Hand-over note: crop-spraying quadcopter

I spent the day with a contractor who sprays vegetables, rice and orchard blocks that are too small or too wet for a tractor. He wants a battery-powered quadcopter with a spray boom, carried on a farm vehicle and worked by one person. Plan for 400 a year.

**What it must do**
- Carry 10 litres of spray. Take-off mass should stay within 25 kg, the limit of the licence class he flies in.
- Fly for 10 minutes after taking off with a full tank.
- Deliver at least 3 litres a minute over an even swath of 3 m.
- Pull at least twice its own take-off weight at full power, for gusts and recoveries.

**Transport**
- Packed for the road, it must fit a space 900 mm wide, 1,500 mm long and 700 mm high.
- One person packs and unpacks it at the field edge, without tools.

**What it must fit**
- He already owns hard-cased packs of 44.4 V and 16 Ah, 176 x 224 x 92 mm and 4.3 kg each. They have a two-pole plug rated 110 A, and 300 A for seconds. A pack is changed at every landing.

**Conditions**
- Pesticide, liquid fertiliser, dust and sun, and a hose-down every evening.
- The chemical changes from job to job, so the tank must drain and rinse clean.
- It gets set down hard on rough headlands.
- The pilot needs a view ahead, and lights that show the aircraft's position at dusk.

**Who makes it**
The maker has machining, sheet-metal, bonding and assembly shops. Within reach are suppliers of castings, forgings, composites, weldments, extrusions, printed parts, plastic and rubber mouldings of every usual kind, and electronics.

# The design

**What 10 litres and 25 kg leave for the machine**

Ten litres leaves 15 kg for everything else, and the pack takes 4.3 kg of that. I estimate the pieces at about 17 kg with battery and wire, so I size every load at 27 kg: 27 x 9.81 / 4 = 66 N per rotor in hover. Twice the weight is 530 N. I design each arm for 147 N, or 588 N in all.

For landing I take three times the weight, which is 199 N on each of four legs.

**Propeller size follows from the pack**

A 762 mm propeller gives 65 N at about 2,700 rpm and 2.5 N m. Four of them draw about 73 A. Using 80% of the pack, 0.8 x 16 / 73 h is 10.5 minutes. Ideal hover power rises as the diameter falls, so a 610 mm propeller needs 762 / 610 = 1.25 times the current and flies 8.4 minutes. That loses.

With the motors 650 mm from the centre, neighbouring shafts stand 919 mm apart and the discs clear each other by 157 mm.

**Liquid and battery on one vertical**

A pack behind the tank, with centres 320 mm apart, balances when full. As the tank empties, the centre of mass moves about 57 mm. I put the tank between the legs and the pack in a saddle on top of it. The liquid's middle is then about 30 mm behind the centre, and draining shifts the balance by about 10 x 30 / 27 = 11 mm. The pack lifts over its tray's rim and slides out forwards under the body.

**Getting under 900 mm**

With rigid arms the motors alone span 919 + 90 = 1,009 mm, which is too wide. Each arm therefore folds 130 degrees in the level plane, on an upright M5 bolt 290 mm from the centre. The blades fold back along the arm, and each boom half folds 90 degrees to the rear. The packed machine is about 765 x 1,300 x 605 mm.

**A hinge locked by hand**

At full thrust the fold carries 147 N x 0.362 m = 53 N m. The inner hinge half ends in a tongue that cradles the outer tube. A sleeve with an M42 x 3 thread draws a 13 mm cone over the tongue and wedges it onto the tube, with 4 mm of travel in hand for wear. An O-ring drags on the tube to keep the sleeve set.

Hinge halves and sleeves are moulded in PA6-GF30. Draft would spoil the grip, so the outer tube's seats are bored parallel and the threads cut after moulding.

**Arms and frame**

The arms are drawn 6061 tube, 34.925 mm outside, with a 1.5 mm wall inboard and 1 mm outboard. The worst section is the 8 mm antenna-cable hole in the rear inner tube: 147 N x 0.468 m = 69 N m, or about 69 MPa on the net section. A threefold peak at the hole's edge stays below the yield of about 275 MPa.

Milled clamps hold the tubes between two laser-cut 7075 plates 63.5 mm apart, so the plates take the arm's moment as a couple. Canopy and lower shell are formed from ASA sheet; they keep weather out and carry nothing heavier than the camera. The canopy leaves its tool 20 degrees forward of upright, which lets the face tuck in under the brow.

**Drive, rotor by rotor**

Hover at 27 kg needs about 2.55 N m; the motor gives 2.6 N m continuously. Full thrust needs 5.7 N m at 4,100 rpm against a 7 N m peak. At 0.095 N m per ampere that is 60 A, within the 80 A controller. For all four together I allow 260 A for seconds, within the plug's 300 A.

I buy the stator, magnet ring and controller, and turn the base and bell around two 12 x 24 x 6 mm bearings. The controller sits below the motor in a finned 6061 case, pressed onto a thermal pad. Each blade turns on a steel bush, so its bolt can be tight while a wave washer alone sets the friction. Blades are moulded in PA6-GF30, with the eye drilled so that no weld line crosses it.

**Tank and landing gear**

The tank is rotomoulded HDPE with a 3 mm wall, which gives a hollow body with both necks in one piece at 400 a year. Its floor falls 14 to 20 degrees to the outlet. Pocket roofs rest on tabs clamped to the legs, so no insert carries the weight. Twelve inserts sit in blind bosses, so none pierces the wall.

Legs are 19.05 x 1.5 mm tube, skids and braces 19.05 x 1 mm, joined by moulded tee halves. The legs lean out 20 degrees for stance. At 199 N, a leg bends at its socket with 199 x 0.140 = 28 N m, or 83 MPa.

**Boom and liquid path**

Six bought nozzle bodies sit 385, 755 and 1,160 mm from the centre. The end nozzles leave 340 mm of a 3 m swath to cover on each side. Six tips of 0.6 litres a minute at 3 bar need 3.6; the pump is rated for 5.

A 20 N snag at the tip puts 12.4 N m, or 83 MPa, in the 15.875 mm tube where it leaves the reducer. It also puts about 1.3 kN on the 4 mm index plunger that holds the boom spread. That is 106 MPa in shear.

Liquid runs from strainer through flow meter, pump and tee into 8 mm hoses tied along the boom.

**Wiring through a folding arm**

AWG8 leads bring 73 A to a distribution board in the middle of the body. AWG12 pairs run inside the arms. The slack for folding lies coiled in the inner tube between two rubber bungs, which also keep spray out. The pump's feed has a plug pair in front of the tank. The signal leads of pump, level sensor and flow meter run on to the flight controller, so the canopy has to come off before the tank does.

**Build and service**

Clamps, board and electronics go on the lower plate, followed by the lower shell, leg sockets and arm seals. Arms are finished on the bench, pushed in through their seals and clamped as the upper plate goes down. The two legs of one side go on, the tank slides onto their tabs, then the other two follow. Skids and booms come next, and canopy, propellers and pack last.

Four M3 screws free the canopy. Four more under a mount, with the phase plugs pulled, free a motor and its controller case.

**Check against the brief**

- 10 litres: about 11 litres estimated below the battery's bed; to be tested by filling.
- 25 kg at take-off: missed. It is about 27 kg with a full tank of water. At 25 kg it carries about 8 kg of liquid: 8 litres of water, or 6 of a fertiliser at 1.3 kg a litre. Until 2 kg comes out of the machine it may take no more, and each machine is weighed empty before delivery to set its exact fill; does that suit the contractor, or will he pay for lighter parts?
- 10 minutes: 10.5 worked out; to be tested.
- 3 litres a minute: 3.6 by the tips' rating at 3 bar; the pump's flow at that pressure is to be tested.
- Even 3 m swath: to be tested. The two root nozzles stand 770 mm apart against 370 and 405 mm elsewhere, and the end nozzles lie 319 mm outside the rotor discs. By spacing alone the middle gets about half the dose, but the fans' overlap and the rotors' wash change that; if the test still shows a gap, it needs larger root tips or a nozzle between them.
- Twice the weight: 2.2 at 27 kg by calculation; to be tested on a part-used pack. At 100 rpm/V, 4,100 rpm takes 41 of the 44.4 V, and the drop in pack, leads and windings is not worked out yet.
- Packed size: met, about 765 x 1,300 x 605 mm in a space of 900 x 1,500 x 700 mm.
- One person, no tools: not shown yet. Sleeves, blades and plungers all work by hand, but the torque that a sleeve needs has to be worked out. The grip of a hand-tightened sleeve is to be tested.
- The owner's pack and plug: met. The tray leaves 0.5 mm a side round 176 x 224 mm, and the plug carries 73 of its 110 A, and 260 of its 300 A for seconds.
- Draining: the slopes drain up to about 13 degrees nose-down, but a little stays on the level pads, and nearly a millilitre round the foot of the outlet strainer until that is pulled out; rinsing to be tested.
- Chemicals, dust, sun and hose-down: to be tested. The motors draw air through open windings, so their coating and bearing seals must be specified first, and hoses, seals and nylon checked against each chemical.
- Hard landings: to be tested. Landing on one skid doubles the leg stress to about 165 MPa. The whole load on one leg would give about 330 MPa, past yield; the share it really takes must be worked out, and the leg strengthened if need be. Legs with a 1 mm wall would save 0.12 kg, but they would see 230 MPa, close to yield.
- Forward view and lights: provided by a nose camera with two lamps and a lamp at each arm tip; how far the 0.6 W tip lamps show at dusk is to be tested.
- 400 a year: the processes suit it, but the shops' hours for 1,600 arms are still to be added up.

Other points stay open. With a full tank, hover torque is only about 2% below the motor's continuous rating; the windings' heat needs a sum, and a stronger motor if they run too hot. The nylon hinges may creep, their strength at 53 N m is to be tested, and nothing senses an unlocked sleeve. The hinges must hold 1.5 x 53 = 80 N m hot and after long loading, or be made in aluminium at twice the weight. With four rotors, one failed drive brings the aircraft down, so the flight controller must arm only with a satellite fence loaded and stay inside it, and the pilot must draw it clear of people; that setting is not in the model yet. The battery plug is the only isolator, so the status lamp on the tail has a safety button. The flight controller keeps the motors off until it is pressed, and disarming after a landing calls for it again, before anyone reaches for the plug.

One more need is missed: the motors must also stay off until a switch at each hinge finds its sleeve home. The sleeve turns, and its home shifts by up to 4 mm as the cone wears, so the switch's place has to be worked out, and with it the way of its leads to the flight controller.

The hinge switches are not in the model that follows. They, the fence setting, the hinge test and the open sums above hold up its release, and so does the contractor's answer on the smaller fill.

design.py (build123d, millimetres) builds the pieces and their assembly, and ends with product, the parts list, where each made piece names the folder of its shop programs. Its other words: bodies: what moves as one, the first standing still; joins: how the copies of a body hold; joints: a tree, each at 0 in the pose drawn; stops: copies that meet at the end of a range; order: each copy with the way it comes from, and how far; show: about six seconds of the product at work; carries: the load of its use; yearly: how many are made in a year; spec: the ratings, loads, sizes and flows of such a product; drives: what moves each axis; tools: tool points with their payload; balances: it walks, flies, swims or balances; harnesses: wires and cables with their ends, holds and runs, cut to length. Part 1 of 4:

FILE: design.py
"""Ten-litre spraying quadcopter with folding arms and a six-nozzle boom. The nose points to -y."""
import functools
import math
from collections import namedtuple

from build123d import *


X, Y, Z = Vector(1, 0, 0), Vector(0, 1, 0), Vector(0, 0, 1)
ORIGIN, BOTH, CUT = Vector(), (1, -1), Mode.SUBTRACT
PITCH = {3: 0.5, 4: 0.7, 5: 0.8, 6: 1, 10: 1.5}  # ISO metric coarse threads
DRAFT = math.tan(math.radians(1))
BORE_DRAFT = math.tan(math.radians(0.55))
Drilling = namedtuple("Drilling", "at along d depth thread sink", defaults=[0, 0])  # thread: its depth, if tapped; sink: diameter, if countersunk
Ring = namedtuple("Ring", "z nose nose_half shoulder shoulder_half side side_half slope")
Rib = namedtuple("Rib", "hem brow valley crown blend")  # hem: x, y; brow, valley, crown: x, y, z; blend: how far the brow's round reaches
Neck = namedtuple("Neck", "d core pitch bore")


def corners(x, y):
    return [(x, y), (-x, y), (-x, -y), (x, -y)]


# Layout
ARM_Z, MOTOR_R = 490, 650
ARM_ANGLES = (-135, -45, 45, 135)
SPINS = (1, -1, 1, -1)  # 1: anticlockwise from above
PROPELLER_ANGLES = (78, 30, 28, 158)
ARM_D, ARM_WALL, ARM_BORE = 34.925, 1.5, 35
OUTER_WALL = 1
LEG_D, LEG_WALL, SKID_WALL = 19.05, 1.5, 1

# Body plates and what stands on them
FLOOR_Z, PLATE_T, UPPER_T, DECK_T = 449, 2.28, 1.9, 2
PLATE_Z = FLOOR_Z - PLATE_T
CLAMP_R, CLAMP_RING_XS, CLAMP_T, CLAMP_WEB, CLAMP_CORNER = 111, (-25, 25), 7, 1.6, 8
CLAMP_HALF, CLAMP_TOP, CLAMP_SCREW_Y, CLAMP_ARCH = 25.4, 22.5, 21.5, (17.5, -21.5, 10)  # arch: half width, crown, radius
CLAMP_FOOT, CLAMP_LENGTH, UPPER_Z = FLOOR_Z - ARM_Z, 2 * CLAMP_RING_XS[1] + CLAMP_T, ARM_Z + CLAMP_TOP
CLAMP_SCREWS = [(x, s * CLAMP_SCREW_Y) for s in BOTH for x in CLAMP_RING_XS]  # the first two cross the slit
CLAMP_HOLES = [
    *[Drilling((x, y, CLAMP_FOOT), Z, 3, 11, 9) for x, y in CLAMP_SCREWS],
    *[Drilling((x, y, CLAMP_TOP), -Z, 3, 11, 9) for x, y in CLAMP_SCREWS[2:]],
    *[Drilling((x, y, CLAMP_TOP), -Z, 3.4, CLAMP_TOP - 0.7) for x, y in CLAMP_SCREWS[:2]],
    *[Drilling((x, y, -0.8), -Z, 3, 13, 11) for x, y in CLAMP_SCREWS[:2]],
    Drilling((CLAMP_RING_XS[0], 0, CLAMP_TOP), -Z, 3, 9, 7),
]
LOWER_PLATE = Ring(0, 143, 34, 141.5, 26.5, 123, 50, 0)
UPPER_PLATE = Ring(0, 112, 40, 141, 26, 104, 44, 0)
HATCH_R = 79
GROMMETS, GROMMET_HOLE, GROMMET_BORES = [(97, -14), (97, 14), (-97, -14)], 19, (12.5, 5, 3.4)  # battery, pump feed, signals
BOARD_Z, BOARD_T, BOARD_HALF, BOARD_CORNER, BOARD_SCREWS = FLOOR_Z + 5, 2, 66, 38, corners(26, 26)
DRIVE_SOCKET, SIGNAL_SOCKET, SIDE_SOCKET = (52, 0), (54, 21), (53, -24)  # on each quarter of the board
BATTERY_LEAD_HOLE, STANDOFF_H, DECK_HALF, DAMPER_T = 4.4, 12, 31, 3
DECK_Z = BOARD_Z + BOARD_T + STANDOFF_H
CONTROLLER, CONTROLLER_Z = (54, 40, 18), DECK_Z + DECK_T + DAMPER_T
CONTROLLER_PORTS = {  # x, y, pins of each JST GH socket
    "antenna 2": (-17, 13, 4), "power": (0, 13, 6), "antenna 1": (17, 13, 4),
    "throttles": (-17, 0, 5), "status": (0, 0, 7), "flow": (17, 0, 3),
    "pump": (-17, -13, 2), "level": (0, -13, 3), "radio": (17, -13, 5),
}
MODULE, MODULE_Y, MODULE_PORT_X, TAPE_T = (52, 34, 14), 108, 15, 1

# Canopy: one skin from the crown to the chin, blended inside a cage of ribs; the right half, from nose to tail
SHELL_WALL, WALL_SCATTER, HEM_Z, CROWN_Z, CROWN = 1.6, 0.15, 456, 541, (0.6, 0.2)  # crown: its last rings, as shares of the ribs' ends
CANOPY_RAKE = 20  # it leaves its tool and the body so far forward of upright, which lets the face and the cheeks tuck in under the brow
CANOPY_SIDE, CANOPY_LEAN = 131.5, 3  # the flat of each side, at the arms' height
HEM_RISE = 0.17  # the ribs stand on a plane that rises to the tail
CANOPY_WAY = Z.rotate(Axis.X, CANOPY_RAKE)


def canopy_side(z):
    return CANOPY_SIDE - (z - ARM_Z) * math.tan(math.radians(CANOPY_LEAN))


def side_rib(y, brow, *top):
    return Rib((canopy_side(HEM_Z + y * HEM_RISE), y), (canopy_side(brow), y, brow), *top, 4)


# Lower shell, inside the canopy's skirt: level rings, each with the lean of its wall from upright
RIM_Z, RIM_GASKET_T, RIM_SQUEEZE, BLEND = 489, 2.2, 1, 13
BELLY = [
    Ring(RIM_Z, 156, 42, 147, 32, 128, 50, 0), Ring(448, 149, 38, 145, 31, 126, 49, 0),
    Ring(444.5, 148, 37.7, 144.1, 30.7, 125.1, 48.7, -24), Ring(441, 145.9, 37, 142, 30, 123, 48, -45),
    Ring(438.8, 142.7, 36, 138.8, 29, 119.8, 47, -67), Ring(438, 139.5, 35, 135.6, 28, 116.6, 46, -85),
]
CANOPY = [
    Rib((14, -155), (17, -170, 496), (15, -132, 519), (14, -80, 538), 3),  # nose
    Rib((46, -153), (49, -164, 499), (42, -128, 520), (38, -76, 537), 3),
    Rib((66, -137), (70, -148, 508), (61, -118, 520), (52, -66, 537), 3),  # cheek
    Rib((82, -128), (83, -135, 517), (70, -102, 520), (57, -59, 537), 5),
    Rib((96, -116), (99, -123, 522), (78, -92, 521), (60, -53, 537), 6),  # front shoulder
    Rib((116, -96), (121, -101, 522), (86, -80, 521), (62, -47, 537), 6),
    Rib((132, -80), (129, -86, 519), (90, -68, 520), (64, -40, 537), 6),
    side_rib(-58, 514, (91, -50, 520), (65, -31, 537)), side_rib(-20, 508, (92, -20, 522), (66, -12, 537)),
    side_rib(20, 508, (92, 20, 522), (66, 12, 537)), side_rib(58, 511, (92, 50, 523), (65, 31, 537)),
    Rib((138, 94), (126, 84, 518), (92, 68, 522), (63, 41, 537), 5),  # rear shoulder
    Rib((125, 106), (116, 93, 520), (87, 79, 523), (60, 48, 537), 6),
    Rib((103, 128), (92, 116, 520), (78, 90, 523), (56, 54, 537), 6),
    Rib((89, 141), (81, 127, 517), (69, 100, 522), (52, 59, 537), 5),
    Rib((70, 153), (65, 139, 511), (58, 112, 521), (46, 64, 537), 5),
    Rib((46, 168), (44, 154, 505), (40, 122, 520), (34, 71, 537), 5),  # tail
    Rib((16, 167), (15, 156, 503), (14, 125, 520), (13, 75, 538), 5),
]
# The face hangs between the front arms, and each cheek draws in to the chin: toward the nose, and up, from the arm's axis
SKIRT_Z, CHIN_Z, CHEEK = 480, 432, [(24, -52, 14), (60, -62)]
# The hood over the camera: place along its line of sight, top, half width there and at the foot
HOOD, HOOD_FOOT, HOOD_CORNER, HOOD_PLAY = [(-28, 30, 62, 82), (6, 25, 52, 66), (19, 11, 49, 60)], -110, 30, 0.8
POST_Y, POST_T, POST_X, POST_TOP, POST_SCREW_X, POST_SCREW_ZS = 30, 7.94, 114.5, 501, 119.5, (473, 496.5)
SEAL_D, SEAL_R, SEAL_LENGTH, ARM_SLOT = 41, BELLY[0].shoulder, 15, (130, 175)  # slot: its ends along the arm
SOCKET_WINDOW = (74, 140, 30, 10)  # from x, to x, width, depth
CAMERA, CAMERA_Z, CAMERA_SCREW_X, CAMERA_DROP, CAMERA_LAMP_X = (92, 32, 20), 456, 20, 8, 31
CAMERA_LAMP_D, CAMERA_CORNER, ANTENNA = 18, 12, (55, 13, 7)
STATUS_Z, LEAD_HOLE = 468, 8

# Arm fold: x runs outward from the pivot
HINGE_R, PIVOT_Y, FOLD = 288, 33, 130
HINGE_D, SOCKET_END, TUBE_STOP, TONGUE, HINGE_GAP = 44, -54, -4, 53, 0.3
LOCK_START, LOCK_THREAD, LOCK_SEAT, LOCK_END = 18, (58, 78), 81, 100
LOCK_D, LOCK_PITCH, LOCK_TURNS, LOCK_RIBS = 42, 3, 13, 12  # M42 x 3
# The cone draws the tongue onto the tube as a collet does: the halves stay apart, and the sleeve has travel in hand
LOCK_CONE, LOCK_TAKE_UP, COLLET_GAP, TONGUE_RELIEF = 13, 4, 0.5, 0.7
LOCK_TAPER = [(HINGE_D / 2, TONGUE - LOCK_CONE), (LOCK_D / 2 + 0.2, TONGUE)]
LOCK_CORE, SLEEVE_THREAD, SLEEVE_FLOOR = (LOCK_D - LOCK_PITCH) / 2, (LOCK_THREAD[0] + LOCK_TAKE_UP, LOCK_SEAT + LOCK_TAKE_UP), 90
SLEEVE_RING, SLEEVE_RING_X, SLEEVE_GROOVE = (34, 2), 95.5, (38.2, 2.65)  # an O-ring drags on the tube and keeps the sleeve set
LUG_Z, LUG_T, KNUCKLE_R, KNUCKLE_END, HINGE_SCREW_XS, HINGE_BOSS_Z = 10, 4.2, 6.5, 13, (-45, -20), 24
KNUCKLE_SHOULDER, KNUCKLE_CORES = -5.5, ((6.6, -8.5, 6.5), (3.2, 6.8, 3.4))  # from the pivot; x, y and diameter in the neck and the stop finger
LIP_R, LIP_END = 16, 2  # in each hinge a lip stops the tube and covers its sawn end
RIVET_D, RIVET_HEAD, RIVET_SINK, RIVET_X, RIVET_ANGLE = 4, 7.5, 0.4, 18, 55
BUNG_T, LOOM_D, ANTENNA_LEAD_D, ANTENNA_LEAD_Z = 6, 9.5, 3.5, 10.5
FOLD_STOP_X, FOLD_SPRING = -12, (5.2, 15, 0.7)  # disc springs, 1.1 high when free and set just flat, keep the lugs on the knuckle
INNER_START, OUTER_START, OUTER_END = 78, HINGE_R + LIP_END, MOTOR_R + 22
INNER_LENGTH, OUTER_LENGTH = HINGE_R + TUBE_STOP - INNER_START, OUTER_END - OUTER_START

# Slit collars: the tube runs along x, the lugs hang to -z
COLLAR_WALL, COLLAR_SLIT, HEAD_LUG, THREAD_LUG, LUG_LENGTH = 2.25, 1.6, 3, 5, 8.5
MAST_R, MAST_CLAMP_LENGTH, MAST_SEAT, MAST_H, MAST_STUD, MAST_BORE = 182, 32, 33, 34, 14, 5.5

# Drive: x runs outward from the motor's axis, z up from the arm's
MOUNT_X, MOUNT_TOP, MOUNT_HALF, MOUNT_FLANGE, MOUNT_PINCH_XS = (-62, 30), 23, 27, 2.5, (-48, 8)
MOUNT_KEY_X, KEY_SINK = -18, 6.8  # this screw enters the tube and sets the rotor upright
CASE_H, CASE_ROOF, CASE_EYE, CASE_ROOM, CASE_MID = 20, 3, 20, (86, 44, 7), sum(MOUNT_X) / 2
CASE_SCREWS = [(CASE_MID + x, y) for x, y in corners(42, 23.5)]
FIN_ZS, FIN_GAP, FIN_DEPTH, FIN_RUN, FIN_END_D = (2.5, 6.5, 10.5, 14.5), 2.5, 3.5, 56, 25
POWER_HOLE_X, POWER_HOLE_D, LAMP_HOLE_X, LAMP_HOLE_D, BUSH_FLANGE = -46, 20, 8, 9, 1.5  # an XT60 passes the first, a JST GH the second
PHASE_X, PHASE_SLOT, PHASE_YS, PHASE_D = -31, (21, 10), (-5.5, 0, 5.5), 3.7
# Two ledges in the case press the driver on a thermal pad, whose edge seals the case
CASE_LEDGE, THERMAL_PAD, THERMAL_PAD_T, DRIVER_LIFT = 3, (88, 46, 8), 1, 0.8
DRIVER_H, DRIVER_PLAY, DRIVER_WINDOW = 12, 0.2, (-34.5, -4)
LENS_H, LAMP_BOARD_D, LAMP_BOARD_T = 17, 34.7, 1.6
MOTOR_Z, MOTOR_D = MOUNT_TOP + CASE_H, 90
MOTOR_SCREWS = corners(20 / math.sqrt(2), 20 / math.sqrt(2))
HUB_SCREWS = corners(11.5 / math.sqrt(2), 11.5 / math.sqrt(2))
# Inside the motor, z up from its base; seats for two 6901 bearings
BEARING_BORE, BEARING_D, BEARING_W, BEARING_ZS = 12, 24, 6, (0, 24)
BEARING_TOP = BEARING_ZS[1] + BEARING_W
BASE_D, BASE_T, BASE_BOSS = 84, 2, 7
STATOR_D, STATOR_BORE, STATOR_Z, STATOR_H, STATOR_SLOTS, MAGNETS = 81, 30, 10, 18, 36, 40
RING_Z, YOKE_BORE, BELL_Z, BELL_RIM, BELL_TOP, BELL_SKIN, BELL_RIBS = 9, 86.4, 32, 34, 42, 1.5, 6
BELL_VENT_Z, BELL_VENT_H, BELL_VENT_R, BELL_VENT_D, BELL_VENT_ARC = 36.5, 3.5, 51, 25, 22  # each slot is swept by a disc that runs on that radius
SHAFT_PRESS, SHAFT_END, SHAFT_HEAD = 0.04, 0.3, 16
SHAFT_WASHER = (5.3, 15, 1.2)
SHAFT_HOLE = Drilling((0, 0, SHAFT_END), Z, 5, 14, 11)
SPACER = (21, BEARING_D - 0.1, BEARING_ZS[1] - BEARING_W)  # bore, outside, length
SHAFT_SPACER = (BEARING_BORE + 0.1, 15, SPACER[2])  # the shaft screw clamps through it, not through the balls
# Propeller, z up from the bell
PROPELLER_R, BLADE_PIVOT, HUB_T, HUB_D, HUB_W, ROOT_T, ROOT_R, WASHER_T, STRAP_T = 381, 37, 12, 31, 20, 6, 19, 1, 3.04
# The bolt clamps strap, bush and hub, metal on metal; only the wave washer presses on the blade
WAVE_WASHER, WAVE_GAP, LOCK_WASHER, BUSH_HOLE, BUSH_SEAT, STRAP_HOLE = (13, 24, 0.4), 0.8, (5.4, 9, 1.8), 12, 2, 5.1
ROOT_Z, HUB_H = HUB_T + WASHER_T + ROOT_T / 2, HUB_T + ROOT_T + 2 * WASHER_T + WAVE_GAP
BUSH = (5.2, BUSH_HOLE - 0.05, BUSH_SEAT + HUB_H - HUB_T)
BLADE_PIVOTS, HUB_WINDOWS, HUB_WINDOW_D = [(s * BLADE_PIVOT, 0) for s in BOTH], [(s * 22.5, 0) for s in BOTH], 12
BLADE_SWING, BLADE_STOW = 108, 80
# A pair of blades lifts about 65 N at 2,700 rpm and 2.5 N m, and 147 N at 4,100 rpm and 5.7 N m.
Station = namedtuple("Station", "x lead trail thickness pitch rise edge", defaults=[0.9])  # x: from the pivot; edge: thickness at both edges
BLADE = [
    Station(10, ROOT_R, -ROOT_R, ROOT_T, 0, 0, ROOT_T), Station(20, ROOT_R, -19.3, 5.6, 2, 0, 5), Station(33, ROOT_R, -22, 5.2, 9, 0.1, 3.8),
    Station(48, 19.5, -29, 5.2, 17, 0.4, 2.2), Station(70, 21, -38, 5.1, 21, 0.9, 1), Station(100, 23, -42, 4.7, 19, 1.7), Station(140, 22, -41, 4.1, 16.5, 2.9),
    Station(185, 20, -37, 3.4, 14, 4.5), Station(235, 17, -32, 2.7, 12, 6.5), Station(285, 13, -26, 2.2, 10.5, 8.8), Station(325, 9, -20, 1.8, 9.5, 10.8),
    Station(PROPELLER_R - BLADE_PIVOT, 0, -17, 1.5, 9, 12),
]

# Landing gear: heights along a leg count from the skid's axis
SKID_X, SKID_Z, SKID_HALF, LEG_Y, SPLAY = 268, 16, 255, 62, 20
RUBBER_GRIP = 0.035  # interference of seals, sleeves and plugs, as a share of the diameter
SLEEVE_LENGTH, SLEEVE_WALL, BRACE_LENGTH = 150, SKID_Z - LEG_D * (1 - RUBBER_GRIP) / 2, 2 * LEG_Y - LEG_D
SIN, COS = math.sin(math.radians(SPLAY)), math.cos(math.radians(SPLAY))
LEG_TOP = (PLATE_Z - SKID_Z) / COS
SOCKET_W, SOCKET_LENGTH, SOCKET_FLOOR, SOCKET_BORE, SOCKET_BOLT, SOCKET_SCREW_XS = 24, 48, 18, 19.1, 36, (-27, 3)
LEG_LENGTH = LEG_TOP - SOCKET_FLOOR - LEG_D / 2
TEE_BORE, TEE_R, TEE_RUN, TEE_STEM, TEE_GAP, TEE_EAR, TEE_SCREWS = 19, 12.5, 27, 40, 0.4, 4.2, [(17, 17), (-17, 17)]
TEE_SEAT, TEE_BOSS, TEE_BOLT_Y = 12, 8, 30  # a cross bolt through each tube
TEE_BOLTS = [(0, 0), (0, TEE_BOLT_Y)]

# Tank: its skin is blended inside a cage of level rings: z, half width, front, rear
TANK_WALL, TANK_ROUND = 3, 13
TANK_FLOOR, TANK_BELT, TANK_DECK, TANK_TOP, BELT_H = 148, 224, 282, 340, 44
TANK = [
    (TANK_FLOOR, 31, 6, 68), (TANK_FLOOR, 38, 0, 76), (174, 116, -108, 146),  # the floor falls 14 to 20 degrees to the sump
    *[(TANK_BELT + s * BELT_H / 2, 173, -174, 248) for s in (-1, 1)],
    (296, 150, -150, 236), (TANK_TOP, 133, -122, 150), (TANK_TOP, 84, -80, 100),
]
TANK_PLAN = [(0.32, 0), (0.82, 0.05), (1, 0.2), (1, 0.66), (0.8, 0.92), (0.3, 1)]  # corners of a ring, as shares of its half width and of its length
CHANNEL, CHANNEL_ROUND = (95, 104), 5  # half widths of the battery's bed and of its mouth
# At each leg the roof of a pocket rests on the tab of a clamp, so that no insert carries the tank
LEDGE_Z, LEDGE_BACK, LEDGE_NUT_X, LEDGE_W, LEDGE_ROUND = 248, 128, 146, 40, 6
TANK_CLAMP_X, TANK_CLAMP_H, TANK_CLAMP_W, TANK_TAB_T, TANK_PINCH_X = SKID_X - (LEDGE_Z - SKID_Z) * SIN / COS, 14, 24, 5, 24
# Self-tapping inserts cut their own thread in blind bosses, so that no fixing pierces the wall or hangs on a press fit
NUT_D, NUT_PITCH, NUT_LENGTH, NUT_SOCKET = 8, 1, 10, (7.2, 12)  # socket: diameter, depth
FLOOR_NUT_Z, TANK_PAD_R, TANK_SCREW_HOLE = 165, 12.5, 6.5  # the holes allow for the scatter of the moulding
# Both necks are moulded with the tank, with the threads of standard canister caps: DIN 71 (S70 x 6) and DIN 45 (S45 x 4)
FILLER_NECK, OUTLET_NECK, FILLER_Y, OUTLET_Y = Neck(70, 65, 6, 52), Neck(45, 41, 4, 28), 178, 35
NECK_H, NECK_ROUND, NECK_THREAD, NECK_TURNS, THREAD_PLAY, STRAINER_RIM, STRAINER_H = 32, 4, 18, 2, 0.4, 1, 52  # thread: its foot, from the lip
CAP_WALL, CAP_DEPTH, CAP_GASKET_T, CAP_RIBS = 2.6, 25, 2, 12
G14_D, G14_PITCH, OUTLET_BOSS = 13.157, 1.337, 8  # G1/4 pipe thread
VENT_D, VENT_BOSS, CAP_BOSS_R, GASKET_SQUEEZE = 8, 4, 10, 0.3
TRAY_SLOT_X, TRAY_SLOT_YS = 24, range(-76, 104, 16)
TRAY_NUTS = [(x, y + 12) for x, y in corners(72, 92)]
PUMP_PLATE_NUTS = [(s * x, y) for s in BOTH for x, y in ((48, -85), (98, -17))]
SHEET_T, PAD_T, PAD_Y, PAD = 1.9, 8, 72, (160, 16)
BATTERY, BATTERY_EDGE, BATTERY_Y, BATTERY_SOCKET, PLUG = (176, 224, 92), 7, 12, (55, 62), (34, 32, 18)
# The tray's four flanges box the pack in; the straps pass over its floor and out through the side flanges
TRAY_T, TRAY_BEND, TRAY_H, TRAY_PLAY, TRAY_FLANGES, STRAP_SLOT_ZS = 1.21, 1.5, 20, 0.5, (200, 160), (5, 9)
TRAY_HALVES = [size / 2 + TRAY_PLAY + TRAY_T for size in BATTERY[:2]]
BATTERY_Z = TANK_DECK + TRAY_T + PAD_T
WEBBING_YS, WEBBING_W, WEBBING_T = (-38, 62), 25, 1.5

# Pump and plumbing
PUMP_SPACER, TIE_BRIDGE = (5.3, 9, 10), (-48, -68)
PUMP_PLATE_Z = FLOOR_NUT_Z - PUMP_SPACER[2] - SHEET_T
PUMP_AT, PUMP_PORT_X, PUMP_SCREWS = Vector(0, -52, 125), 44, [(x, y - 14) for x, y in corners(24, 22)]
METER_AT, METER_HALF, METER_SCREW_YS = Vector(100, 30, 125), 24, (-8, 8)
PUMP_ROTOR = [(-12, 6, 59), (-18, 16, 8), (-42, 44, 24)]  # y, diameter, length
HOSE_TEE_ARM, HOSE_TEE_EAR, TEE_EAR_T, PILLAR_H = 22, 14, 4, 30
HOSE_TEE_AT = Vector(-84, 6, PUMP_PLATE_Z - PILLAR_H - TEE_EAR_T / 2)
SUCTION_D, HOSE_D, ELBOW_DROP, ELBOW_ARM = 12, 8, 16, 28
HOSE_BORES, HOSE_TIE_XS = {SUCTION_D: 8, HOSE_D: 5}, (600, 960)

# Boom: x from the middle of the aircraft
BOOM_Z, BOOM_D, BOOM_WALL, BOOM_ROOT_WALL, BOOM_FOLD = 175, 15.875, 0.9, 1.5, 90
BRACE_H = (BOOM_Z - SKID_Z) / COS
BRACE_X = SKID_X - BRACE_H * SIN
FORK_W, FORK_H, FORK_FLOOR, FORK_PIVOT, FORK_END, FORK_WALL, FORK_SLOT = 38, 24, 24, 35, 54, 3, 12.1
TANG_T, TANG_R, TANG_FLAT, TANG_SHOULDER, TANG_END = FORK_SLOT - 0.1, FORK_PIVOT - FORK_FLOOR, 28, 31, 79
TANG_ROUND, FORK_BOLT_YS, FORK_PINCH, FORK_EAR, FORK_EAR_H = TANG_R - 0.1, (-9, 9), 16, 21, 12
BOOM_SPRING, BOOM_SPRING_SET = (6.4, 14, 1.5), 1.9  # DIN 6796, 2 high when free; the lock nut sets it so that the boom folds by hand
# An index plunger drops into the tang when the boom is spread, and beside it when it is folded; x and y from the pivot
LATCH_X, LATCH_Y, LATCH_D, LATCH_LIFT, LATCH_THREAD, LATCH_H = 13, 5, 4, 4, 5.7, 12
BOOM_PIVOT_X = BRACE_X + FORK_PIVOT
BOOM_ROOT, BOOM_MIDDLE, BOOM_TIP = (BOOM_PIVOT_X + TANG_SHOULDER, 530), (500, 845), (845, 1172)
REDUCER_X, REDUCER_D, REDUCER_BORE = (495, 555), 24, 19.2
COUPLER_LENGTH, COUPLER_D, COUPLER_BORE = 56, 20.637, 16.037
# Each bonded lap of the boom is pinned: at the tang, at the reducer, and at both ends of the coupler
BOOM_PIN_D, TANG_PIN_X, REDUCER_PIN_X = 3, BOOM_PIVOT_X + (TANG_SHOULDER + TANG_END) / 2, (BOOM_MIDDLE[0] + BOOM_ROOT[1]) / 2
COUPLER_X, COUPLER_PIN_XS = BOOM_TIP[0] - COUPLER_LENGTH / 2, [BOOM_TIP[0] - s * COUPLER_LENGTH / 4 for s in BOTH]
NOZZLE_XS, HANGER_LENGTH, HANGER_DROP, HANGER_BORES, HANGER_WALL = (385, 755, 1160), 22, 17.5, (SOCKET_BORE, 15.95, 15.95), 3.5
NOZZLE_PORT_Z, NOZZLE_PORT_X, NOZZLE_VALVE_Z, NOZZLE_H = -9, 45, -34, 50


def shell_wall(rings, z, size):
    """Distance from the middle, at height z, and lean of the shell's flat band next to the rim."""
    a, b = rings[:2]
    rate = (getattr(b, size) - getattr(a, size)) / (b.z - a.z)
    return getattr(a, size) + rate * (z - a.z), math.degrees(math.atan(rate))


def on_shell(rings, z, size, heading=0, across=0):
    """A place on the outside of that band: z points out of the wall, y up."""
    far, lean = shell_wall(rings, z, size)
    return Rot(0, 0, heading) * Pos(far, across, z) * Rot(0, lean, 0) * Plane.YZ.location


def point(place, *local):
    return (place * Pos(*local)).position


def way(place, local=Z):
    return point(place, local) - place.position


def facing(at, toward):
    return Plane(at, z_dir=toward).location


def through(place, d, depth):
    """A hole into the face that a place stands on."""
    return Drilling(place.position, -way(place), d, depth)


def pin_holes(d, start, *xs):
    """Level cross holes in a length of the boom that begins at start."""
    return [Drilling((x - start, d / 2, 0), -Y, BOOM_PIN_D, d + 3) for x in xs]


def on_board(i, socket):
    """x and y of a socket on the quarter of the distribution board that feeds arm i."""
    return tuple(Vector(socket).rotate(Axis.Z, ARM_ANGLES[i] - 45))[:2]


def pinch_place(bore, x=0, wall=COLLAR_WALL):
    """Where the head of a collar's screw bears."""
    return facing((x, -COLLAR_SLIT / 2 - HEAD_LUG, -bore / 2 - wall - LUG_LENGTH / 2 + 0.25), -Y)


def pinch_holes(place):
    head, along = place.position, -way(place)
    return [Drilling(head, along, 3.4, HEAD_LUG + 0.3), Drilling(head + along * (HEAD_LUG + COLLAR_SLIT), along, 3, THREAD_LUG + 3, THREAD_LUG + 1)]


SIDES = [Rot(0, 0, 0), Rot(0, 0, 180)]
LEGS = [(side * Pos(SKID_X, s * LEG_Y, SKID_Z) * Rot(0, -SPLAY, 0), s) for side in SIDES for s in BOTH]
ARMS = [Pos(0, 0, ARM_Z) * Rot(0, 0, angle) for angle in ARM_ANGLES]
CLAMPS = [arm * Pos(CLAMP_R, 0, 0) for arm in ARMS]
POSTS = [side * Pos(0, s * POST_Y, 0) for side in SIDES for s in BOTH]
SOCKET_SCREWS = [point(side, SKID_X - LEG_TOP * SIN + x, s * LEG_Y, 0) for side in SIDES for s in BOTH for x in SOCKET_SCREW_XS]
BELLY_SEAT = on_shell(BELLY, POST_SCREW_ZS[0], "side")
CANOPY_SEAT = Pos(canopy_side(POST_SCREW_ZS[1]), 0, POST_SCREW_ZS[1]) * Rot(0, -CANOPY_LEAN, 0) * Plane.YZ.location
BELLY_SCREWS, CANOPY_SCREWS = ([post * seat for post in POSTS] for seat in (BELLY_SEAT, CANOPY_SEAT))
CANOPY_FOOT = Plane((0, CANOPY[-1].hem[1], SKIRT_Z - 8), x_dir=X, z_dir=CANOPY_WAY)  # as formed, the skirt runs on to here
RIVETS = [Rot(s * RIVET_ANGLE, 0, 0) * facing((RIVET_X, HINGE_D / 2, 0), Y) for s in BOTH]
CAMERA_PLACE, STATUS_PLACE = on_shell(BELLY, CAMERA_Z, "nose", -90), on_shell(BELLY, STATUS_Z, "nose", 90)
LEDGES = [side * Pos(0, s * LEG_Y, LEDGE_Z) for side in SIDES for s in BOTH]
TANK_CLAMPS = [ledge * Pos(TANK_CLAMP_X, 0, 0) for ledge in LEDGES]
TANK_PINCH = facing((TANK_PINCH_X, -COLLAR_SLIT / 2 - HEAD_LUG, -TANK_CLAMP_H / 2), -Y)
TANK_NUTS = [
    *[ledge * Pos(LEDGE_NUT_X, 0, 0) * Rot(180, 0, 0) for ledge in LEDGES],
    *[Pos(x, y, TANK_DECK) for x, y in TRAY_NUTS],
    *[Pos(x, y, FLOOR_NUT_Z) * Rot(180, 0, 0) for x, y in PUMP_PLATE_NUTS],
]
LEVEL_PLACE, LEVEL_H = facing((-54, OUTLET_Y, TANK_FLOOR + 1), -Z), 8  # on a pad beside the outlet
LEVEL_HOLE, LEVEL_STEM, LEVEL_LIP = 12, 8, 1.5
FILLER, OUTLET = Pos(0, FILLER_Y, TANK_DECK + NECK_H), Pos(0, OUTLET_Y, TANK_FLOOR - NECK_H) * Rot(180, 0, 0)
NECKS = [(FILLER, FILLER_NECK), (OUTLET, OUTLET_NECK)]

# Holes that are drilled in jigs
ARM_OPENINGS = [Drilling(point(arm, SEAL_R + 10, 0, 0), -way(arm, X), SEAL_D, 20) for arm in ARMS]
CANOPY_HOLES = [through(place * Pos(0, 0, 0.5), 3.4, 4) for place in CANOPY_SCREWS]
BELLY_HOLES = [
    *ARM_OPENINGS, *[through(place, 3.4, 4) for place in BELLY_SCREWS],
    *[through(CAMERA_PLACE * Pos(s * CAMERA_SCREW_X, 0, 0), 3.4, 4) for s in BOTH],
    *[through(place, LEAD_HOLE, 5) for place in (CAMERA_PLACE, STATUS_PLACE)],
]
POST_FACES = [Pos(0, 0, -FLOOR_Z) * seat * Pos(0, 0, -SHELL_WALL) for seat in (BELLY_SEAT, CANOPY_SEAT)]
POST_HOLES = [Drilling((POST_SCREW_X, 0, 0), Z, 3, 11, 9), *[Drilling(face.position, -way(face), 3, 9, 7.5) for face in POST_FACES]]
INNER_TUBE_HOLES = [
    Drilling((CLAMP_R + CLAMP_RING_XS[0] - INNER_START, 0, ARM_D / 2), -Z, 3.3, 4),
    *[Drilling((HINGE_R + x - INNER_START, 0, s * ARM_D / 2), Z * -s, 3.3, 4) for x in HINGE_SCREW_XS for s in BOTH],
]
REAR_TUBE_HOLES = [*INNER_TUBE_HOLES, Drilling((MAST_R - INNER_START, 0, ARM_D / 2), -Z, 8, 6)]
LEAD_HOLES = [(POWER_HOLE_X, POWER_HOLE_D), (LAMP_HOLE_X, LAMP_HOLE_D)]
OUTER_TUBE_HOLES = [
    *[Drilling((MOTOR_R + x - OUTER_START, 0, ARM_D / 2), -Z, d, 10) for x, d in (*LEAD_HOLES, (MOUNT_KEY_X, 3.1))],
    *[through(Pos(-LIP_END, 0, 0) * rivet * Pos(0, 0, (ARM_D - HINGE_D) / 2), RIVET_D + 0.1, 3) for rivet in RIVETS],
]
INNER_HINGE_HOLES = [
    Drilling((0, PIVOT_Y, LUG_Z + LUG_T + 0.1), -Z, 5.1, 2 * (LUG_Z + LUG_T) + 3),
    *[Drilling((x, 0, s * HINGE_BOSS_Z), Z * -s, 3, 10, 8) for x in HINGE_SCREW_XS for s in BOTH],
]
OUTER_HINGE_HOLES = [
    Drilling((0, PIVOT_Y, LUG_Z), -Z, 5.1, 2 * LUG_Z + 3),
    *[through(rivet, RIVET_D + 0.1, 6)._replace(sink=RIVET_HEAD + 2 * RIVET_SINK) for rivet in RIVETS],
]
MOUNT_HOLES = [
    *[hole for x in MOUNT_PINCH_XS for hole in pinch_holes(pinch_place(ARM_BORE, x))],
    *[Drilling((x, 0, MOUNT_TOP), -Z, d, 14) for x, d in LEAD_HOLES],
    *[Drilling((x, y, MOUNT_TOP), -Z, 3.4, 5) for x, y in CASE_SCREWS],
    Drilling((MOUNT_KEY_X, 0, MOUNT_TOP), -Z, 3, 9, 7, KEY_SINK),
]
MAST_CLAMP_HOLES = [*pinch_holes(pinch_place(ARM_BORE)), Drilling((0, 0, MAST_SEAT), -Z, 10, 23, 20)]
SOCKET_HOLES = [Drilling((x * COS, 0, -x * SIN), Vector(-SIN, 0, -COS), 5, depth + 4 * PITCH[5], depth) for x, depth in zip(SOCKET_SCREW_XS, (11, 9.2))]
LEG_HOLES = [
    Drilling((0, LEG_D / 2, LEG_LENGTH + SOCKET_FLOOR - SOCKET_BOLT), -Y, 4.1, LEG_D + 3),
    *[Drilling((LEG_D / 2, 0, h - LEG_D / 2), -X, 3.4, LEG_D + 3) for h in (TEE_BOLT_Y, BRACE_H)],
]
BRACE_HOLES = [
    *[Drilling((LEG_D / 2, BRACE_LENGTH / 2 + s * (LEG_Y - TEE_BOLT_Y), 0), -X, 3.4, LEG_D + 3) for s in BOTH],
    *[through(Rot(0, SPLAY, 0) * Pos(0, BRACE_LENGTH / 2 + y, LEG_D / 2), 3.1, LEG_D + 3) for y in FORK_BOLT_YS],
]
SKID_HOLES = [Drilling((LEG_D / 2, SKID_HALF + s * LEG_Y, 0), -X, 3.4, LEG_D + 3) for s in BOTH]
FORK_HOLES = [
    Drilling((FORK_PIVOT, 0, FORK_H / 2), -Z, 6.1, FORK_H + 3),
    *[Drilling((0, y, FORK_H / 2), -Z, 3.1, FORK_H + 2) for y in FORK_BOLT_YS],
    Drilling((-FORK_PINCH, 0, FORK_EAR_H / 2), -Z, 4.5, (FORK_EAR_H - COLLAR_SLIT) / 2 + 0.3),
    Drilling((-FORK_PINCH, 0, -COLLAR_SLIT / 2), -Z, 4, FORK_EAR_H / 2 + 3, FORK_EAR_H / 2 + 1),
    *[Drilling((FORK_PIVOT + LATCH_X, LATCH_Y, s * FORK_H / 2), Z * -s, 6, 11, 8.5) for s in BOTH],  # either cheek may lie on top
]
BLADE_HOLES = [Drilling((0, 0, ROOT_T / 2), -Z, BUSH_HOLE + 0.1, ROOT_T + 1)]  # drilled, so that no weld line crosses the eye
TANG_HOLES = [
    Drilling((0, 0, TANG_T / 2), -Z, 6.1, TANG_T + 3), Drilling((LATCH_X, LATCH_Y, TANG_T / 2), -Z, LATCH_D + 0.2, TANG_T + 3),
    *pin_holes(LEG_D - 2 * BOOM_ROOT_WALL, BOOM_PIVOT_X, TANG_PIN_X),
]
ROOT_TUBE_HOLES = pin_holes(LEG_D, BOOM_ROOT[0], TANG_PIN_X, REDUCER_PIN_X)
REDUCER_HOLES = pin_holes(REDUCER_D, REDUCER_X[0], REDUCER_PIN_X)
MIDDLE_TUBE_HOLES = pin_holes(BOOM_D, BOOM_MIDDLE[0], REDUCER_PIN_X, COUPLER_PIN_XS[0])
COUPLER_HOLES = pin_holes(COUPLER_D, COUPLER_X, *COUPLER_PIN_XS)
TIP_TUBE_HOLES = pin_holes(BOOM_D, BOOM_TIP[0], COUPLER_PIN_XS[1])
TANK_HOLES = [*[through(place, neck.bore, 6) for place, neck in NECKS], through(LEVEL_PLACE, LEVEL_HOLE, 6)]

# Turned profiles: radius, place along the axis
BASE_PROFILE = [
    (STATOR_BORE / 2 - 0.5, 31.5), (STATOR_BORE / 2 - 0.02, 31), (STATOR_BORE / 2 - 0.02, STATOR_Z), (16.5, STATOR_Z), (16.5, BASE_BOSS),
    (24, BASE_BOSS), (24.5, BASE_BOSS - 0.5), (24.5, BASE_T), (BASE_D / 2 - 0.5, BASE_T), (BASE_D / 2, BASE_T - 0.5), (BASE_D / 2, 0),
]
BASE_BORE = [(BEARING_D / 2 + 0.5, 0), (BEARING_D / 2, 0.5), (BEARING_D / 2, BEARING_TOP), (10.5, BEARING_TOP), (10.5, 31.5)]
BELL_PROFILE = [
    (7.75, BEARING_TOP), (7.75, BELL_Z), (YOKE_BORE / 2 - 0.4, BELL_Z), (YOKE_BORE / 2 - 0.02, BELL_Z + 0.4),
    (YOKE_BORE / 2 - 0.02, BELL_RIM), (MOTOR_D / 2, BELL_RIM), (MOTOR_D / 2, BELL_TOP - 2), (MOTOR_D / 2 - 2, BELL_TOP),
]
SHAFT_PROFILE = [
    (BEARING_BORE / 2 - 0.5, SHAFT_END), (BEARING_BORE / 2, SHAFT_END + 1), (BEARING_BORE / 2, BEARING_TOP + 0.5),
    ((BEARING_BORE + SHAFT_PRESS) / 2, BEARING_TOP + 1.5), ((BEARING_BORE + SHAFT_PRESS) / 2, BELL_TOP),
    (SHAFT_HEAD / 2 - 0.03, BELL_TOP), (SHAFT_HEAD / 2 - 0.03, BELL_TOP + 2.5), (SHAFT_HEAD / 2 - 0.5, BELL_TOP + 3),
]
MAST_PROFILE = [(4, -MAST_STUD), (5, 1 - MAST_STUD), (5, 0), (6.5, 0), (6.5, MAST_H - 13), (12, MAST_H - 2), (12, MAST_H)]
MAST_RELIEF = (3.9, 2.65)  # radius, width
TANG_PROFILE = [(7.2, TANG_END), (7.95, TANG_END - 1), (7.95, TANG_SHOULDER), (TANG_R, TANG_SHOULDER), (TANG_R, -TANG_R)]


def outline(points, plane=Plane.XY):
    """A closed outline; a third number rounds that corner."""
    with BuildSketch(plane) as sketch:
        Polygon(*[p[:2] for p in points], align=None)
        for u, v, radius in (p for p in points if len(p) > 2):
            fillet(sketch.vertices().sort_by_distance((u, v, 0))[0], radius)
    return sketch.sketch


def prism(points, plane, start, end, mode=Mode.ADD):
    extrude(outline(points, plane.offset(start)), end - start, dir=plane.z_dir, mode=mode)


def block(xs, ys, zs, radius=0, mode=Mode.ADD):
    """A box between two values of x, y and z, with rounded upright edges."""
    points = [(xs[0], ys[0]), (xs[1], ys[0]), (xs[1], ys[1]), (xs[0], ys[1])]
    prism([(*p, radius) for p in points] if radius else points, Plane.XY, *zs, mode)


def span(size, middle=0):
    return middle - size / 2, middle + size / 2


def turned(profile, axis=Axis.Z, mode=Mode.ADD):
    revolve(outline(profile, Plane.XZ if axis == Axis.Z else Plane.YX), axis, mode=mode)


def rod(at, along, d, length, mode=Mode.ADD):
    with Locations(facing(at, along)):
        Cylinder(d / 2, length, align=(Align.CENTER, Align.CENTER, Align.MIN), mode=mode)


def pierce(places, d):
    """Upright holes right through the piece."""
    with Locations(*[tuple(p)[:2] for p in places]):
        Hole(d / 2)


def drill(holes):
    """Drilled holes with their points; a tapped one is widened to its major diameter."""
    drills = []
    for at, along, d, depth, thread, sink in holes:
        core = (d - PITCH[d] if thread else d) / 2
        mouth = [(sink / 2, 0), (d / 2, (sink - d) / 2)] if sink else [(d / 2, 0)]
        tapped = [(d / 2, thread), (core, thread)] if thread else []
        section = Face(Wire.make_polygon([(r, 0, z) for r, z in [(0, 0), *mouth, *tapped, (core, depth), (0, depth + 0.6 * core)]]))
        drills.append(facing(at, along) * Solid.revolve(section, 360, Axis.Z))
    if drills:
        add(drills, mode=CUT)


def tube(d, wall, length, along=X, holes=()):
    with BuildPart() as part:
        rod(ORIGIN, along, d, length)
        rod(ORIGIN, along, d - 2 * wall, length, CUT)
        drill(holes)
    return part.part


def washer(bore, d, thickness):
    return tube(d, (d - bore) / 2, thickness, Z)


def mirrored(half):
    """A ring from the corners of its right half."""
    return [*map(Vector, half), *[Vector(-x, y, z) for x, y, z in reversed(half)]]


def inset_cage(cage, wall):
    """A cage is rings of corners, each anticlockwise, from the lowest up. This is the cage one wall further in."""
    def normal(i, j):
        return (cage[i + 1][j] - cage[i][j - 1]).cross(cage[i + 1][j - 1] - cage[i][j]).normalized()

    def moved(i, j):
        normals = [normal(a, b % len(cage[0])) for a in (i - 1, i) if 0 <= a < len(cage) - 1 for b in (j, j + 1)]
        mean = sum(normals, ORIGIN) / len(normals)
        return cage[i][j] - mean * (wall / mean.dot(mean))
    return [[moved(i, j) for j in range(len(ring))] for i, ring in enumerate(cage)]


def blended(cage):
    """The smooth solid in a cage: each corner is blended from the middles of the sides that meet there. The first and last rings are flat."""
    arcs = [[((a + b) / 2, b, (b + c) / 2) for a, b, c in zip(ring[-1:] + ring, ring, ring[1:] + ring)] for ring in cage]
    faces = [Face(Wire([Edge.make_bezier(*arc) for arc in ring])) for ring in (arcs[0], arcs[-1])]
    for i in range(1, len(cage) - 1):
        down, up = (1 if i == end else 0.5 for end in (1, len(cage) - 2))
        for below, arc, above in zip(*arcs[i - 1:i + 2]):
            faces.append(Face.make_bezier_surface([[p + (a - p) * down, p, p + (b - p) * up] for a, p, b in zip(below, arc, above)]))
    return Solid(Shell(faces))


# ---------------------------------------------------------------- body

def ring_corners(ring, inset=0):
    """The sixteen corners of the body's plan: nose and tail, four shoulders, two sides."""
    shoulder = [Vector(ring.shoulder - inset, s * (ring.shoulder_half - 0.3 * inset)).rotate(Axis.Z, 45) for s in (-1, 1)]
    quarter = [(ring.side - inset, ring.side_half - 0.2 * inset), *[(p.X, p.Y) for p in shoulder], (ring.nose_half - 0.3 * inset, ring.nose - inset)]
    half = quarter + [(-x, y) for x, y in reversed(quarter)]
    return half + [(-x, -y) for x, y in half]


def ring_face(ring, wall=0):
    """That plan with blended corners, on the skin or a wall inside it."""
    lean = math.radians(ring.slope)
    points = [Vector(x, y, ring.z - wall * math.sin(lean)) for x, y in ring_corners(ring, wall * math.cos(lean))]
    sides = [(a, b, (b - a).normalized() * min(BLEND, 0.42 * (b - a).length)) for a, b in zip(points, points[1:] + points[:1])]
    edges = []
    for (a, b, step), (_, _, onward) in zip(sides, sides[1:] + sides[:1]):
        edges += [Edge.make_line(a + step, b - step), Edge.make_bezier(b - step, b, b + onward)]
    return Face(Wire(edges))


def shell_body(rings, wall=0, past=0):
    """The lower shell as a solid: a flat band at the rim, then the round into its floor. past: how far the band runs on beyond the rim."""
    share = past / abs(rings[1].z - rings[0].z)
    rim = Ring(*[a + (a - b) * share for a, b in zip(*rings[:2])])
    faces = [ring_face(ring, wall) for ring in (rim, *rings[1:])]
    lofts = [Shell.make_loft([face.outer_wire() for face in zone]) for zone in (faces[:2], faces[1:])]
    return Solid(Shell([faces[0], *[face for zone in lofts for face in zone.faces()], faces[-1]]))


def canopy_dome(wall):
    """Skirt, creased brow, the valley between shoulders and crown, and the crown."""
    def knots(rib):
        hem, brow, valley = Vector(*rib.hem, HEM_Z + rib.hem[1] * HEM_RISE), Vector(rib.brow), Vector(rib.valley)
        under, over = (brow + (to - brow).normalized() * 2 * rib.blend for to in (hem, valley))
        return [hem, under, brow, over, valley, rib.crown, *[(rib.crown[0] * share, rib.crown[1] * share, CROWN_Z) for share in CROWN]]
    hem, *rings = inset_cage([mirrored(ring) for ring in zip(*map(knots, CANOPY))], wall)
    foot = [a + (b - a) * ((CANOPY_FOOT.origin - a).dot(CANOPY_WAY) / (b - a).dot(CANOPY_WAY)) for a, b in zip(hem, rings[0])]
    return blended([foot, *rings])


def camera_hood(wall):
    def ring(z, top, half, foot, inset=0):
        side = [(foot - inset, HOOD_FOOT - HOOD_CORNER + inset), (foot - inset, HOOD_FOOT), (half - inset, top - HOOD_CORNER), (half - inset, top - inset),
                (half - HOOD_CORNER, top - inset)]
        return mirrored([(x, y, z) for x, y in side])
    root, cheek, lip = (ring(*row) for row in HOOD)
    edge = [a + (b - a).normalized() * 5 for a, b in zip(lip, cheek)]
    root, *rings = inset_cage([root, cheek, edge, lip, ring(*HOOD[-1], inset=3)], wall)
    return CAMERA_PLACE * blended([[Vector(p.X, p.Y, HOOD[0][0]) for p in root], *rings])


def canopy_body(wall=0):
    """The canopy as formed, filled: to its skin, or to a wall inside it."""
    with BuildPart() as part:
        add(canopy_dome(wall))
        add(camera_hood(wall))
    return part.part


def arm_slot(arm):
    """Seen along an arm from outside: the canopy drops over its seal."""
    plane = Plane(arm * Plane.YZ.location)
    slant = math.degrees(math.atan2(-CANOPY_WAY.Z, -CANOPY_WAY.dot(plane.x_dir)))
    with BuildSketch(plane.offset(ARM_SLOT[0])) as sketch:
        with PolarLocations(SEAL_D, 1, slant):
            SlotCenterToCenter(2 * SEAL_D, SEAL_D)
    return sketch.sketch


def cheek_cut(arm):
    """Seen along a front arm from outside: what is trimmed away beside the face."""
    plane = Plane(arm * Plane.YZ.location).offset(ARM_SLOT[0])
    s = math.copysign(1, -plane.x_dir.Y)
    points = [(0, 0), (SEAL_D / 2, 0), *CHEEK, (CHEEK[-1][0], CHEEK[-1][1] - 15), (0, CHEEK[-1][1] - 15)]
    return outline([(s * u, *rest) for u, *rest in points], plane)


def camera_notch():
    half, top = CAMERA[0] / 2 + HOOD_PLAY, CAMERA[1] / 2 - CAMERA_DROP + HOOD_PLAY
    side = [(half, -CAMERA[1] - CAMERA_DROP), (half, top, CAMERA_CORNER + HOOD_PLAY)]
    return outline(side + [(-x, *rest) for x, *rest in reversed(side)], Plane(CAMERA_PLACE))


def make_canopy():
    with BuildPart() as part:
        add(canopy_body())
        split(bisect_by=Plane.XY.offset(CHIN_Z))
        add(canopy_body(SHELL_WALL), mode=CUT)
        for arm in ARMS:
            extrude(arm_slot(arm), ARM_SLOT[1] - ARM_SLOT[0], dir=way(arm, X), mode=CUT)
        for arm in ARMS[:2]:
            extrude(cheek_cut(arm), ARM_SLOT[1] - ARM_SLOT[0], dir=way(arm, X), mode=CUT)
        prism([(0, 0), (250, -250), (250, 250), (-250, 250), (-250, -250)], Plane.XY, 0, SKIRT_Z, CUT)
        extrude(camera_notch(), CAMERA[2], dir=way(CAMERA_PLACE), mode=CUT)
        drill(CANOPY_HOLES)
    return part.part


def make_lower_shell():
    with BuildPart() as part:
        add(shell_body(BELLY))
        add(shell_body(BELLY, SHELL_WALL, 1), mode=CUT)
        for s, y in corners(1, LEG_Y):
            block([s * x for x in SOCKET_WINDOW[:2]], span(SOCKET_WINDOW[2], y), (BELLY[-1].z - 1, BELLY[-1].z + SOCKET_WINDOW[3]), 4, CUT)
        for x, y in GROMMETS:
            rod((x, y, BELLY[-1].z), Z, GROMMET_HOLE, 2 * SHELL_WALL, CUT)
        drill(BELLY_HOLES)
    return part.part


def rim_gasket(heading):
    """Between two arm seals it lies on the lower shell's rim, and its edge presses on the inside of the canopy"""
    start = SEAL_D / 2 + 0.5
    lip = Pos(Z * (-RIM_Z - RIM_GASKET_T / 2)) * canopy_dome(SHELL_WALL - RIM_SQUEEZE)
    edge = section(lip, Plane.XY)
    with BuildPart() as part:
        extrude(edge, RIM_GASKET_T, dir=Z)
        extrude(ring_face(BELLY[0]._replace(z=0), 2.4), RIM_GASKET_T, dir=Z, mode=CUT)
        prism([(start, start), (200, start), (200, 200), (start, 200)], Plane.XY.rotated((0, 0, heading - 45)), 0, RIM_GASKET_T, Mode.INTERSECT)
    return part.part


def make_side_gasket():
    return rim_gasket(0)


def make_nose_gasket():
    return rim_gasket(-90)


def make_tail_gasket():
    return rim_gasket(90)


def make_lower_plate():
    with BuildPart() as part:
        prism([(x, y, 8) for x, y in ring_corners(LOWER_PLATE)], Plane.XY, 0, PLATE_T)
        pierce([point(clamp, *at) for clamp in CLAMPS for at in CLAMP_SCREWS], 3.2)
        pierce(BOARD_SCREWS + corners(POST_SCREW_X, POST_Y), 3.2)
        pierce(SOCKET_SCREWS, 5.3)
        pierce(GROMMETS, GROMMET_HOLE)
    return part.part

def make_upper_plate():
    with BuildPart() as part:
        prism([(x, y, 6) for x, y in ring_corners(UPPER_PLATE)], Plane.XY, 0, UPPER_T)
        with BuildSketch() as hatch:
            RegularPolygon(HATCH_R, 8, major_radius=False, rotation=22.5)
            fillet(hatch.vertices(), 15)
        extrude(amount=UPPER_T, mode=CUT)
        pierce([point(clamp, *at) for clamp in CLAMPS for at in CLAMP_SCREWS], 3.2)
        pierce([point(clamp, CLAMP_RING_XS[0], 0) for clamp in CLAMPS], 3.2)
    return part.part


def make_deck():
    with BuildPart() as part:
        block(span(2 * DECK_HALF), span(2 * DECK_HALF), (0, DECK_T), 5)
        pierce(BOARD_SCREWS, 3.2)
    return part.part


def pad(size, thickness):
    with BuildPart() as part:
        block(span(size[0]), span(size[1]), (0, thickness), 3)
    return part.part


def make_damper():
    return pad(CONTROLLER, DAMPER_T)


def make_module_tape():
    return pad(MODULE, TAPE_T)


def make_arm_clamp():
    """Two rings and the webs that lead the arm's moment into both plates; the long screws draw the slit shut"""
    foot, crown, radius = CLAMP_ARCH
    half = [(foot, crown, radius), (foot, CLAMP_FOOT), (CLAMP_HALF, CLAMP_FOOT), (CLAMP_HALF, CLAMP_TOP)]
    with BuildPart() as part:
        prism(half + [(-y, *rest) for y, *rest in reversed(half)], Plane.YZ, *span(CLAMP_LENGTH))
        rod((-CLAMP_LENGTH / 2, 0, 0), X, ARM_BORE, CLAMP_LENGTH, CUT)
        chamfer([e for e in part.edges().filter_by(GeomType.CIRCLE).group_by(Axis.X)[-1] if e.is_closed], 0.5)
        block(span(CLAMP_LENGTH - 2 * CLAMP_T), span(2 * (CLAMP_HALF - CLAMP_WEB)), (CLAMP_FOOT, CLAMP_TOP), CLAMP_CORNER, CUT)
        block(span(CLAMP_LENGTH), (0, CLAMP_HALF), span(COLLAR_SLIT), mode=CUT)
        drill(CLAMP_HOLES)
    return part.part


def post_outline():
    """The outer edge follows the inside of the lower shell, steps back from the gasket and reaches over it to the canopy"""
    def belly(z, back=0):
        far, lean = shell_wall(BELLY, z, "side")
        return far - SHELL_WALL / math.cos(math.radians(lean)) - back, z - FLOOR_Z

    def canopy(z):
        return canopy_side(z) - SHELL_WALL / math.cos(math.radians(CANOPY_LEAN)), z - FLOOR_Z
    over = RIM_Z + RIM_GASKET_T + 0.8
    return [(POST_X, 0), belly(FLOOR_Z), belly(RIM_Z - 4), belly(RIM_Z - 1, 1.2), belly(over, 1.2), canopy(over), canopy(POST_TOP), (POST_X, POST_TOP - FLOOR_Z)]


def make_shell_post():
    with BuildPart() as part:
        prism(post_outline(), Plane.XZ, *span(POST_T))
        drill(POST_HOLES)
    return part.part


def make_arm_seal():
    """Its flange lies between the clamp and the lower shell; both shells close on its barrel."""
    bore, barrel, flange = ARM_D * (1 - RUBBER_GRIP) / 2, SEAL_D / 2 + 0.25, SEAL_D / 2 + 2
    start = CLAMP_R + CLAMP_LENGTH / 2 - SEAL_R
    with BuildPart() as part:
        turned([(bore, start), (flange, start), (flange, -2.6), (barrel, -2.6), (barrel, SEAL_LENGTH - 3), (bore + 1.5, SEAL_LENGTH), (bore, SEAL_LENGTH)], Axis.X)
    return part.part


def make_distribution_board():
    half = [(BOARD_HALF, BOARD_CORNER), (BOARD_CORNER, BOARD_HALF), (-BOARD_CORNER, BOARD_HALF), (-BOARD_HALF, BOARD_CORNER)]
    with BuildPart() as part:
        prism(half + [(-x, -y) for x, y in half], Plane.XY, 0, BOARD_T)
        pierce(BOARD_SCREWS, 3.2)
        pierce([Y * s * 7 + on_board(2, SIDE_SOCKET) for s in BOTH], BATTERY_LEAD_HOLE)
    return part.part


# ---------------------------------------------------------------- arms

def make_front_inner_tube():
    return tube(ARM_D, ARM_WALL, INNER_LENGTH, X, INNER_TUBE_HOLES)


def make_rear_inner_tube():
    return tube(ARM_D, ARM_WALL, INNER_LENGTH, X, REAR_TUBE_HOLES)


def make_outer_tube():
    return tube(ARM_D, OUTER_WALL, OUTER_LENGTH, X, OUTER_TUBE_HOLES)


def tube_seat(start, end, moulded):
    """Profile of a seat for the outer tube, open toward +x: drafted as moulded, then bored parallel."""
    r = ARM_BORE / 2 - 0.1 * moulded
    return [(r - (end - start) * BORE_DRAFT * moulded, start), (r, end), (0, end)]


def make_inner_hinge(moulded=False):
    """Socket for the inner tube, two pivot lugs, and the tapered tongue that cradles the outer tube. As moulded, the cradle has draft and stock."""
    r, bore, reach = HINGE_D / 2, ARM_BORE / 2, 25
    mouth = bore + (TUBE_STOP - SOCKET_END) * BORE_DRAFT
    waist = [(r, LOCK_START), (r - TONGUE_RELIEF, LOCK_START + 5), (r - TONGUE_RELIEF, TONGUE - LOCK_CONE - 2)]  # so that the sleeve bears on the cone alone
    with BuildPart() as lug:
        prism([(-34, 12), (0, 12), (0, 21.5), (8, 28, 4), (8, PIVOT_Y + 8, 7.5), (-7, PIVOT_Y + 8, 12), (-33, 20)], Plane.XY, 0, r)
        prism([(PIVOT_Y + s * reach, z + out * -s * reach * BORE_DRAFT) for s, z, out in
               ((-1, LUG_Z, -1), (1, LUG_Z, -1), (1, LUG_Z + LUG_T, 1), (-1, LUG_Z + LUG_T, 1))], Plane.YZ, -40, 10, Mode.INTERSECT)
    with BuildPart() as part:
        turned([(0, SOCKET_END), (r - 1.5, SOCKET_END), (r - 0.5, SOCKET_END + 2), (r - 0.5, -8), (r, -7), *waist, *LOCK_TAPER, (0, TONGUE)], Axis.X)
        block((0, TONGUE), (0, r), span(HINGE_D), mode=CUT)
        add([lug.part, lug.part.mirror(Plane.XY)])
        stop = [(-2.2, 18), (2.2, 18), (2, PIVOT_Y - KNUCKLE_R), (-2, PIVOT_Y - KNUCKLE_R)]
        prism([(FOLD_STOP_X + x, y) for x, y in stop], Plane.XY, *span(2 * LUG_Z + 2))
        for x in HINGE_SCREW_XS:
            rod((x, 0, -HINGE_BOSS_Z), Z, 8, 2 * HINGE_BOSS_Z)
        turned([(0, SOCKET_END), (mouth, SOCKET_END), (bore, TUBE_STOP), (LIP_R, TUBE_STOP), (LIP_R + 0.1, -1.4), (LIP_R + 0.9, 0), *tube_seat(0, TONGUE, moulded)], Axis.X, CUT)
        drill([] if moulded else INNER_HINGE_HOLES)
    return part.part


def make_outer_hinge(moulded=False):
    """Threaded socket for the outer tube, cut away for the tongue, with the knuckle and its stop finger."""
    r, waist, half = HINGE_D / 2, TONGUE + 1, LUG_Z - 0.1
    tip = FOLD_STOP_X - 2.5
    finger = [tuple(Vector(p).rotate(Axis.Z, -FOLD))[:2] for p in ((tip, -1.5), (tip, -KNUCKLE_R), (KNUCKLE_R, -KNUCKLE_R))]
    plan = [(0.5, -14), (KNUCKLE_END, -14), (KNUCKLE_END, KNUCKLE_SHOULDER), (6.8, 0), *finger[:2], (*finger[2], KNUCKLE_R), (-2.3, -6.5), (0.5, -7.5)]
    with BuildPart() as knuckle:
        extrude(outline(plan, Plane((0, PIVOT_Y, 0))), half, taper=1)
        with Locations((0, PIVOT_Y, half / 2)):
            Cone(2.2, 2.4, half, mode=CUT)  # cored, then drilled to size
        for x, y, core in KNUCKLE_CORES:
            with Locations((x, PIVOT_Y + y, half / 2 + 1.2)):
                Cone(core / 2, core / 2 + 0.2, half, mode=CUT)
        mirror(about=Plane.XY)
    with BuildPart() as part:
        turned([(0, HINGE_GAP), (r, HINGE_GAP), *LOCK_TAPER, (LOCK_D / 2, waist), (LOCK_D / 2, LOCK_THREAD[1]), (LOCK_CORE, LOCK_SEAT), (0, LOCK_SEAT)], Axis.X)
        block((0, waist), (-r, COLLET_GAP), span(HINGE_D), mode=CUT)
        add(knuckle.part)
        turned([(0, 0), (LIP_R + 0.9, 0), (LIP_R + 0.1, 1), (LIP_R, LIP_END), *tube_seat(LIP_END, LOCK_SEAT, moulded)], Axis.X, CUT)
        drill([] if moulded else OUTER_HINGE_HOLES)
    return part.part
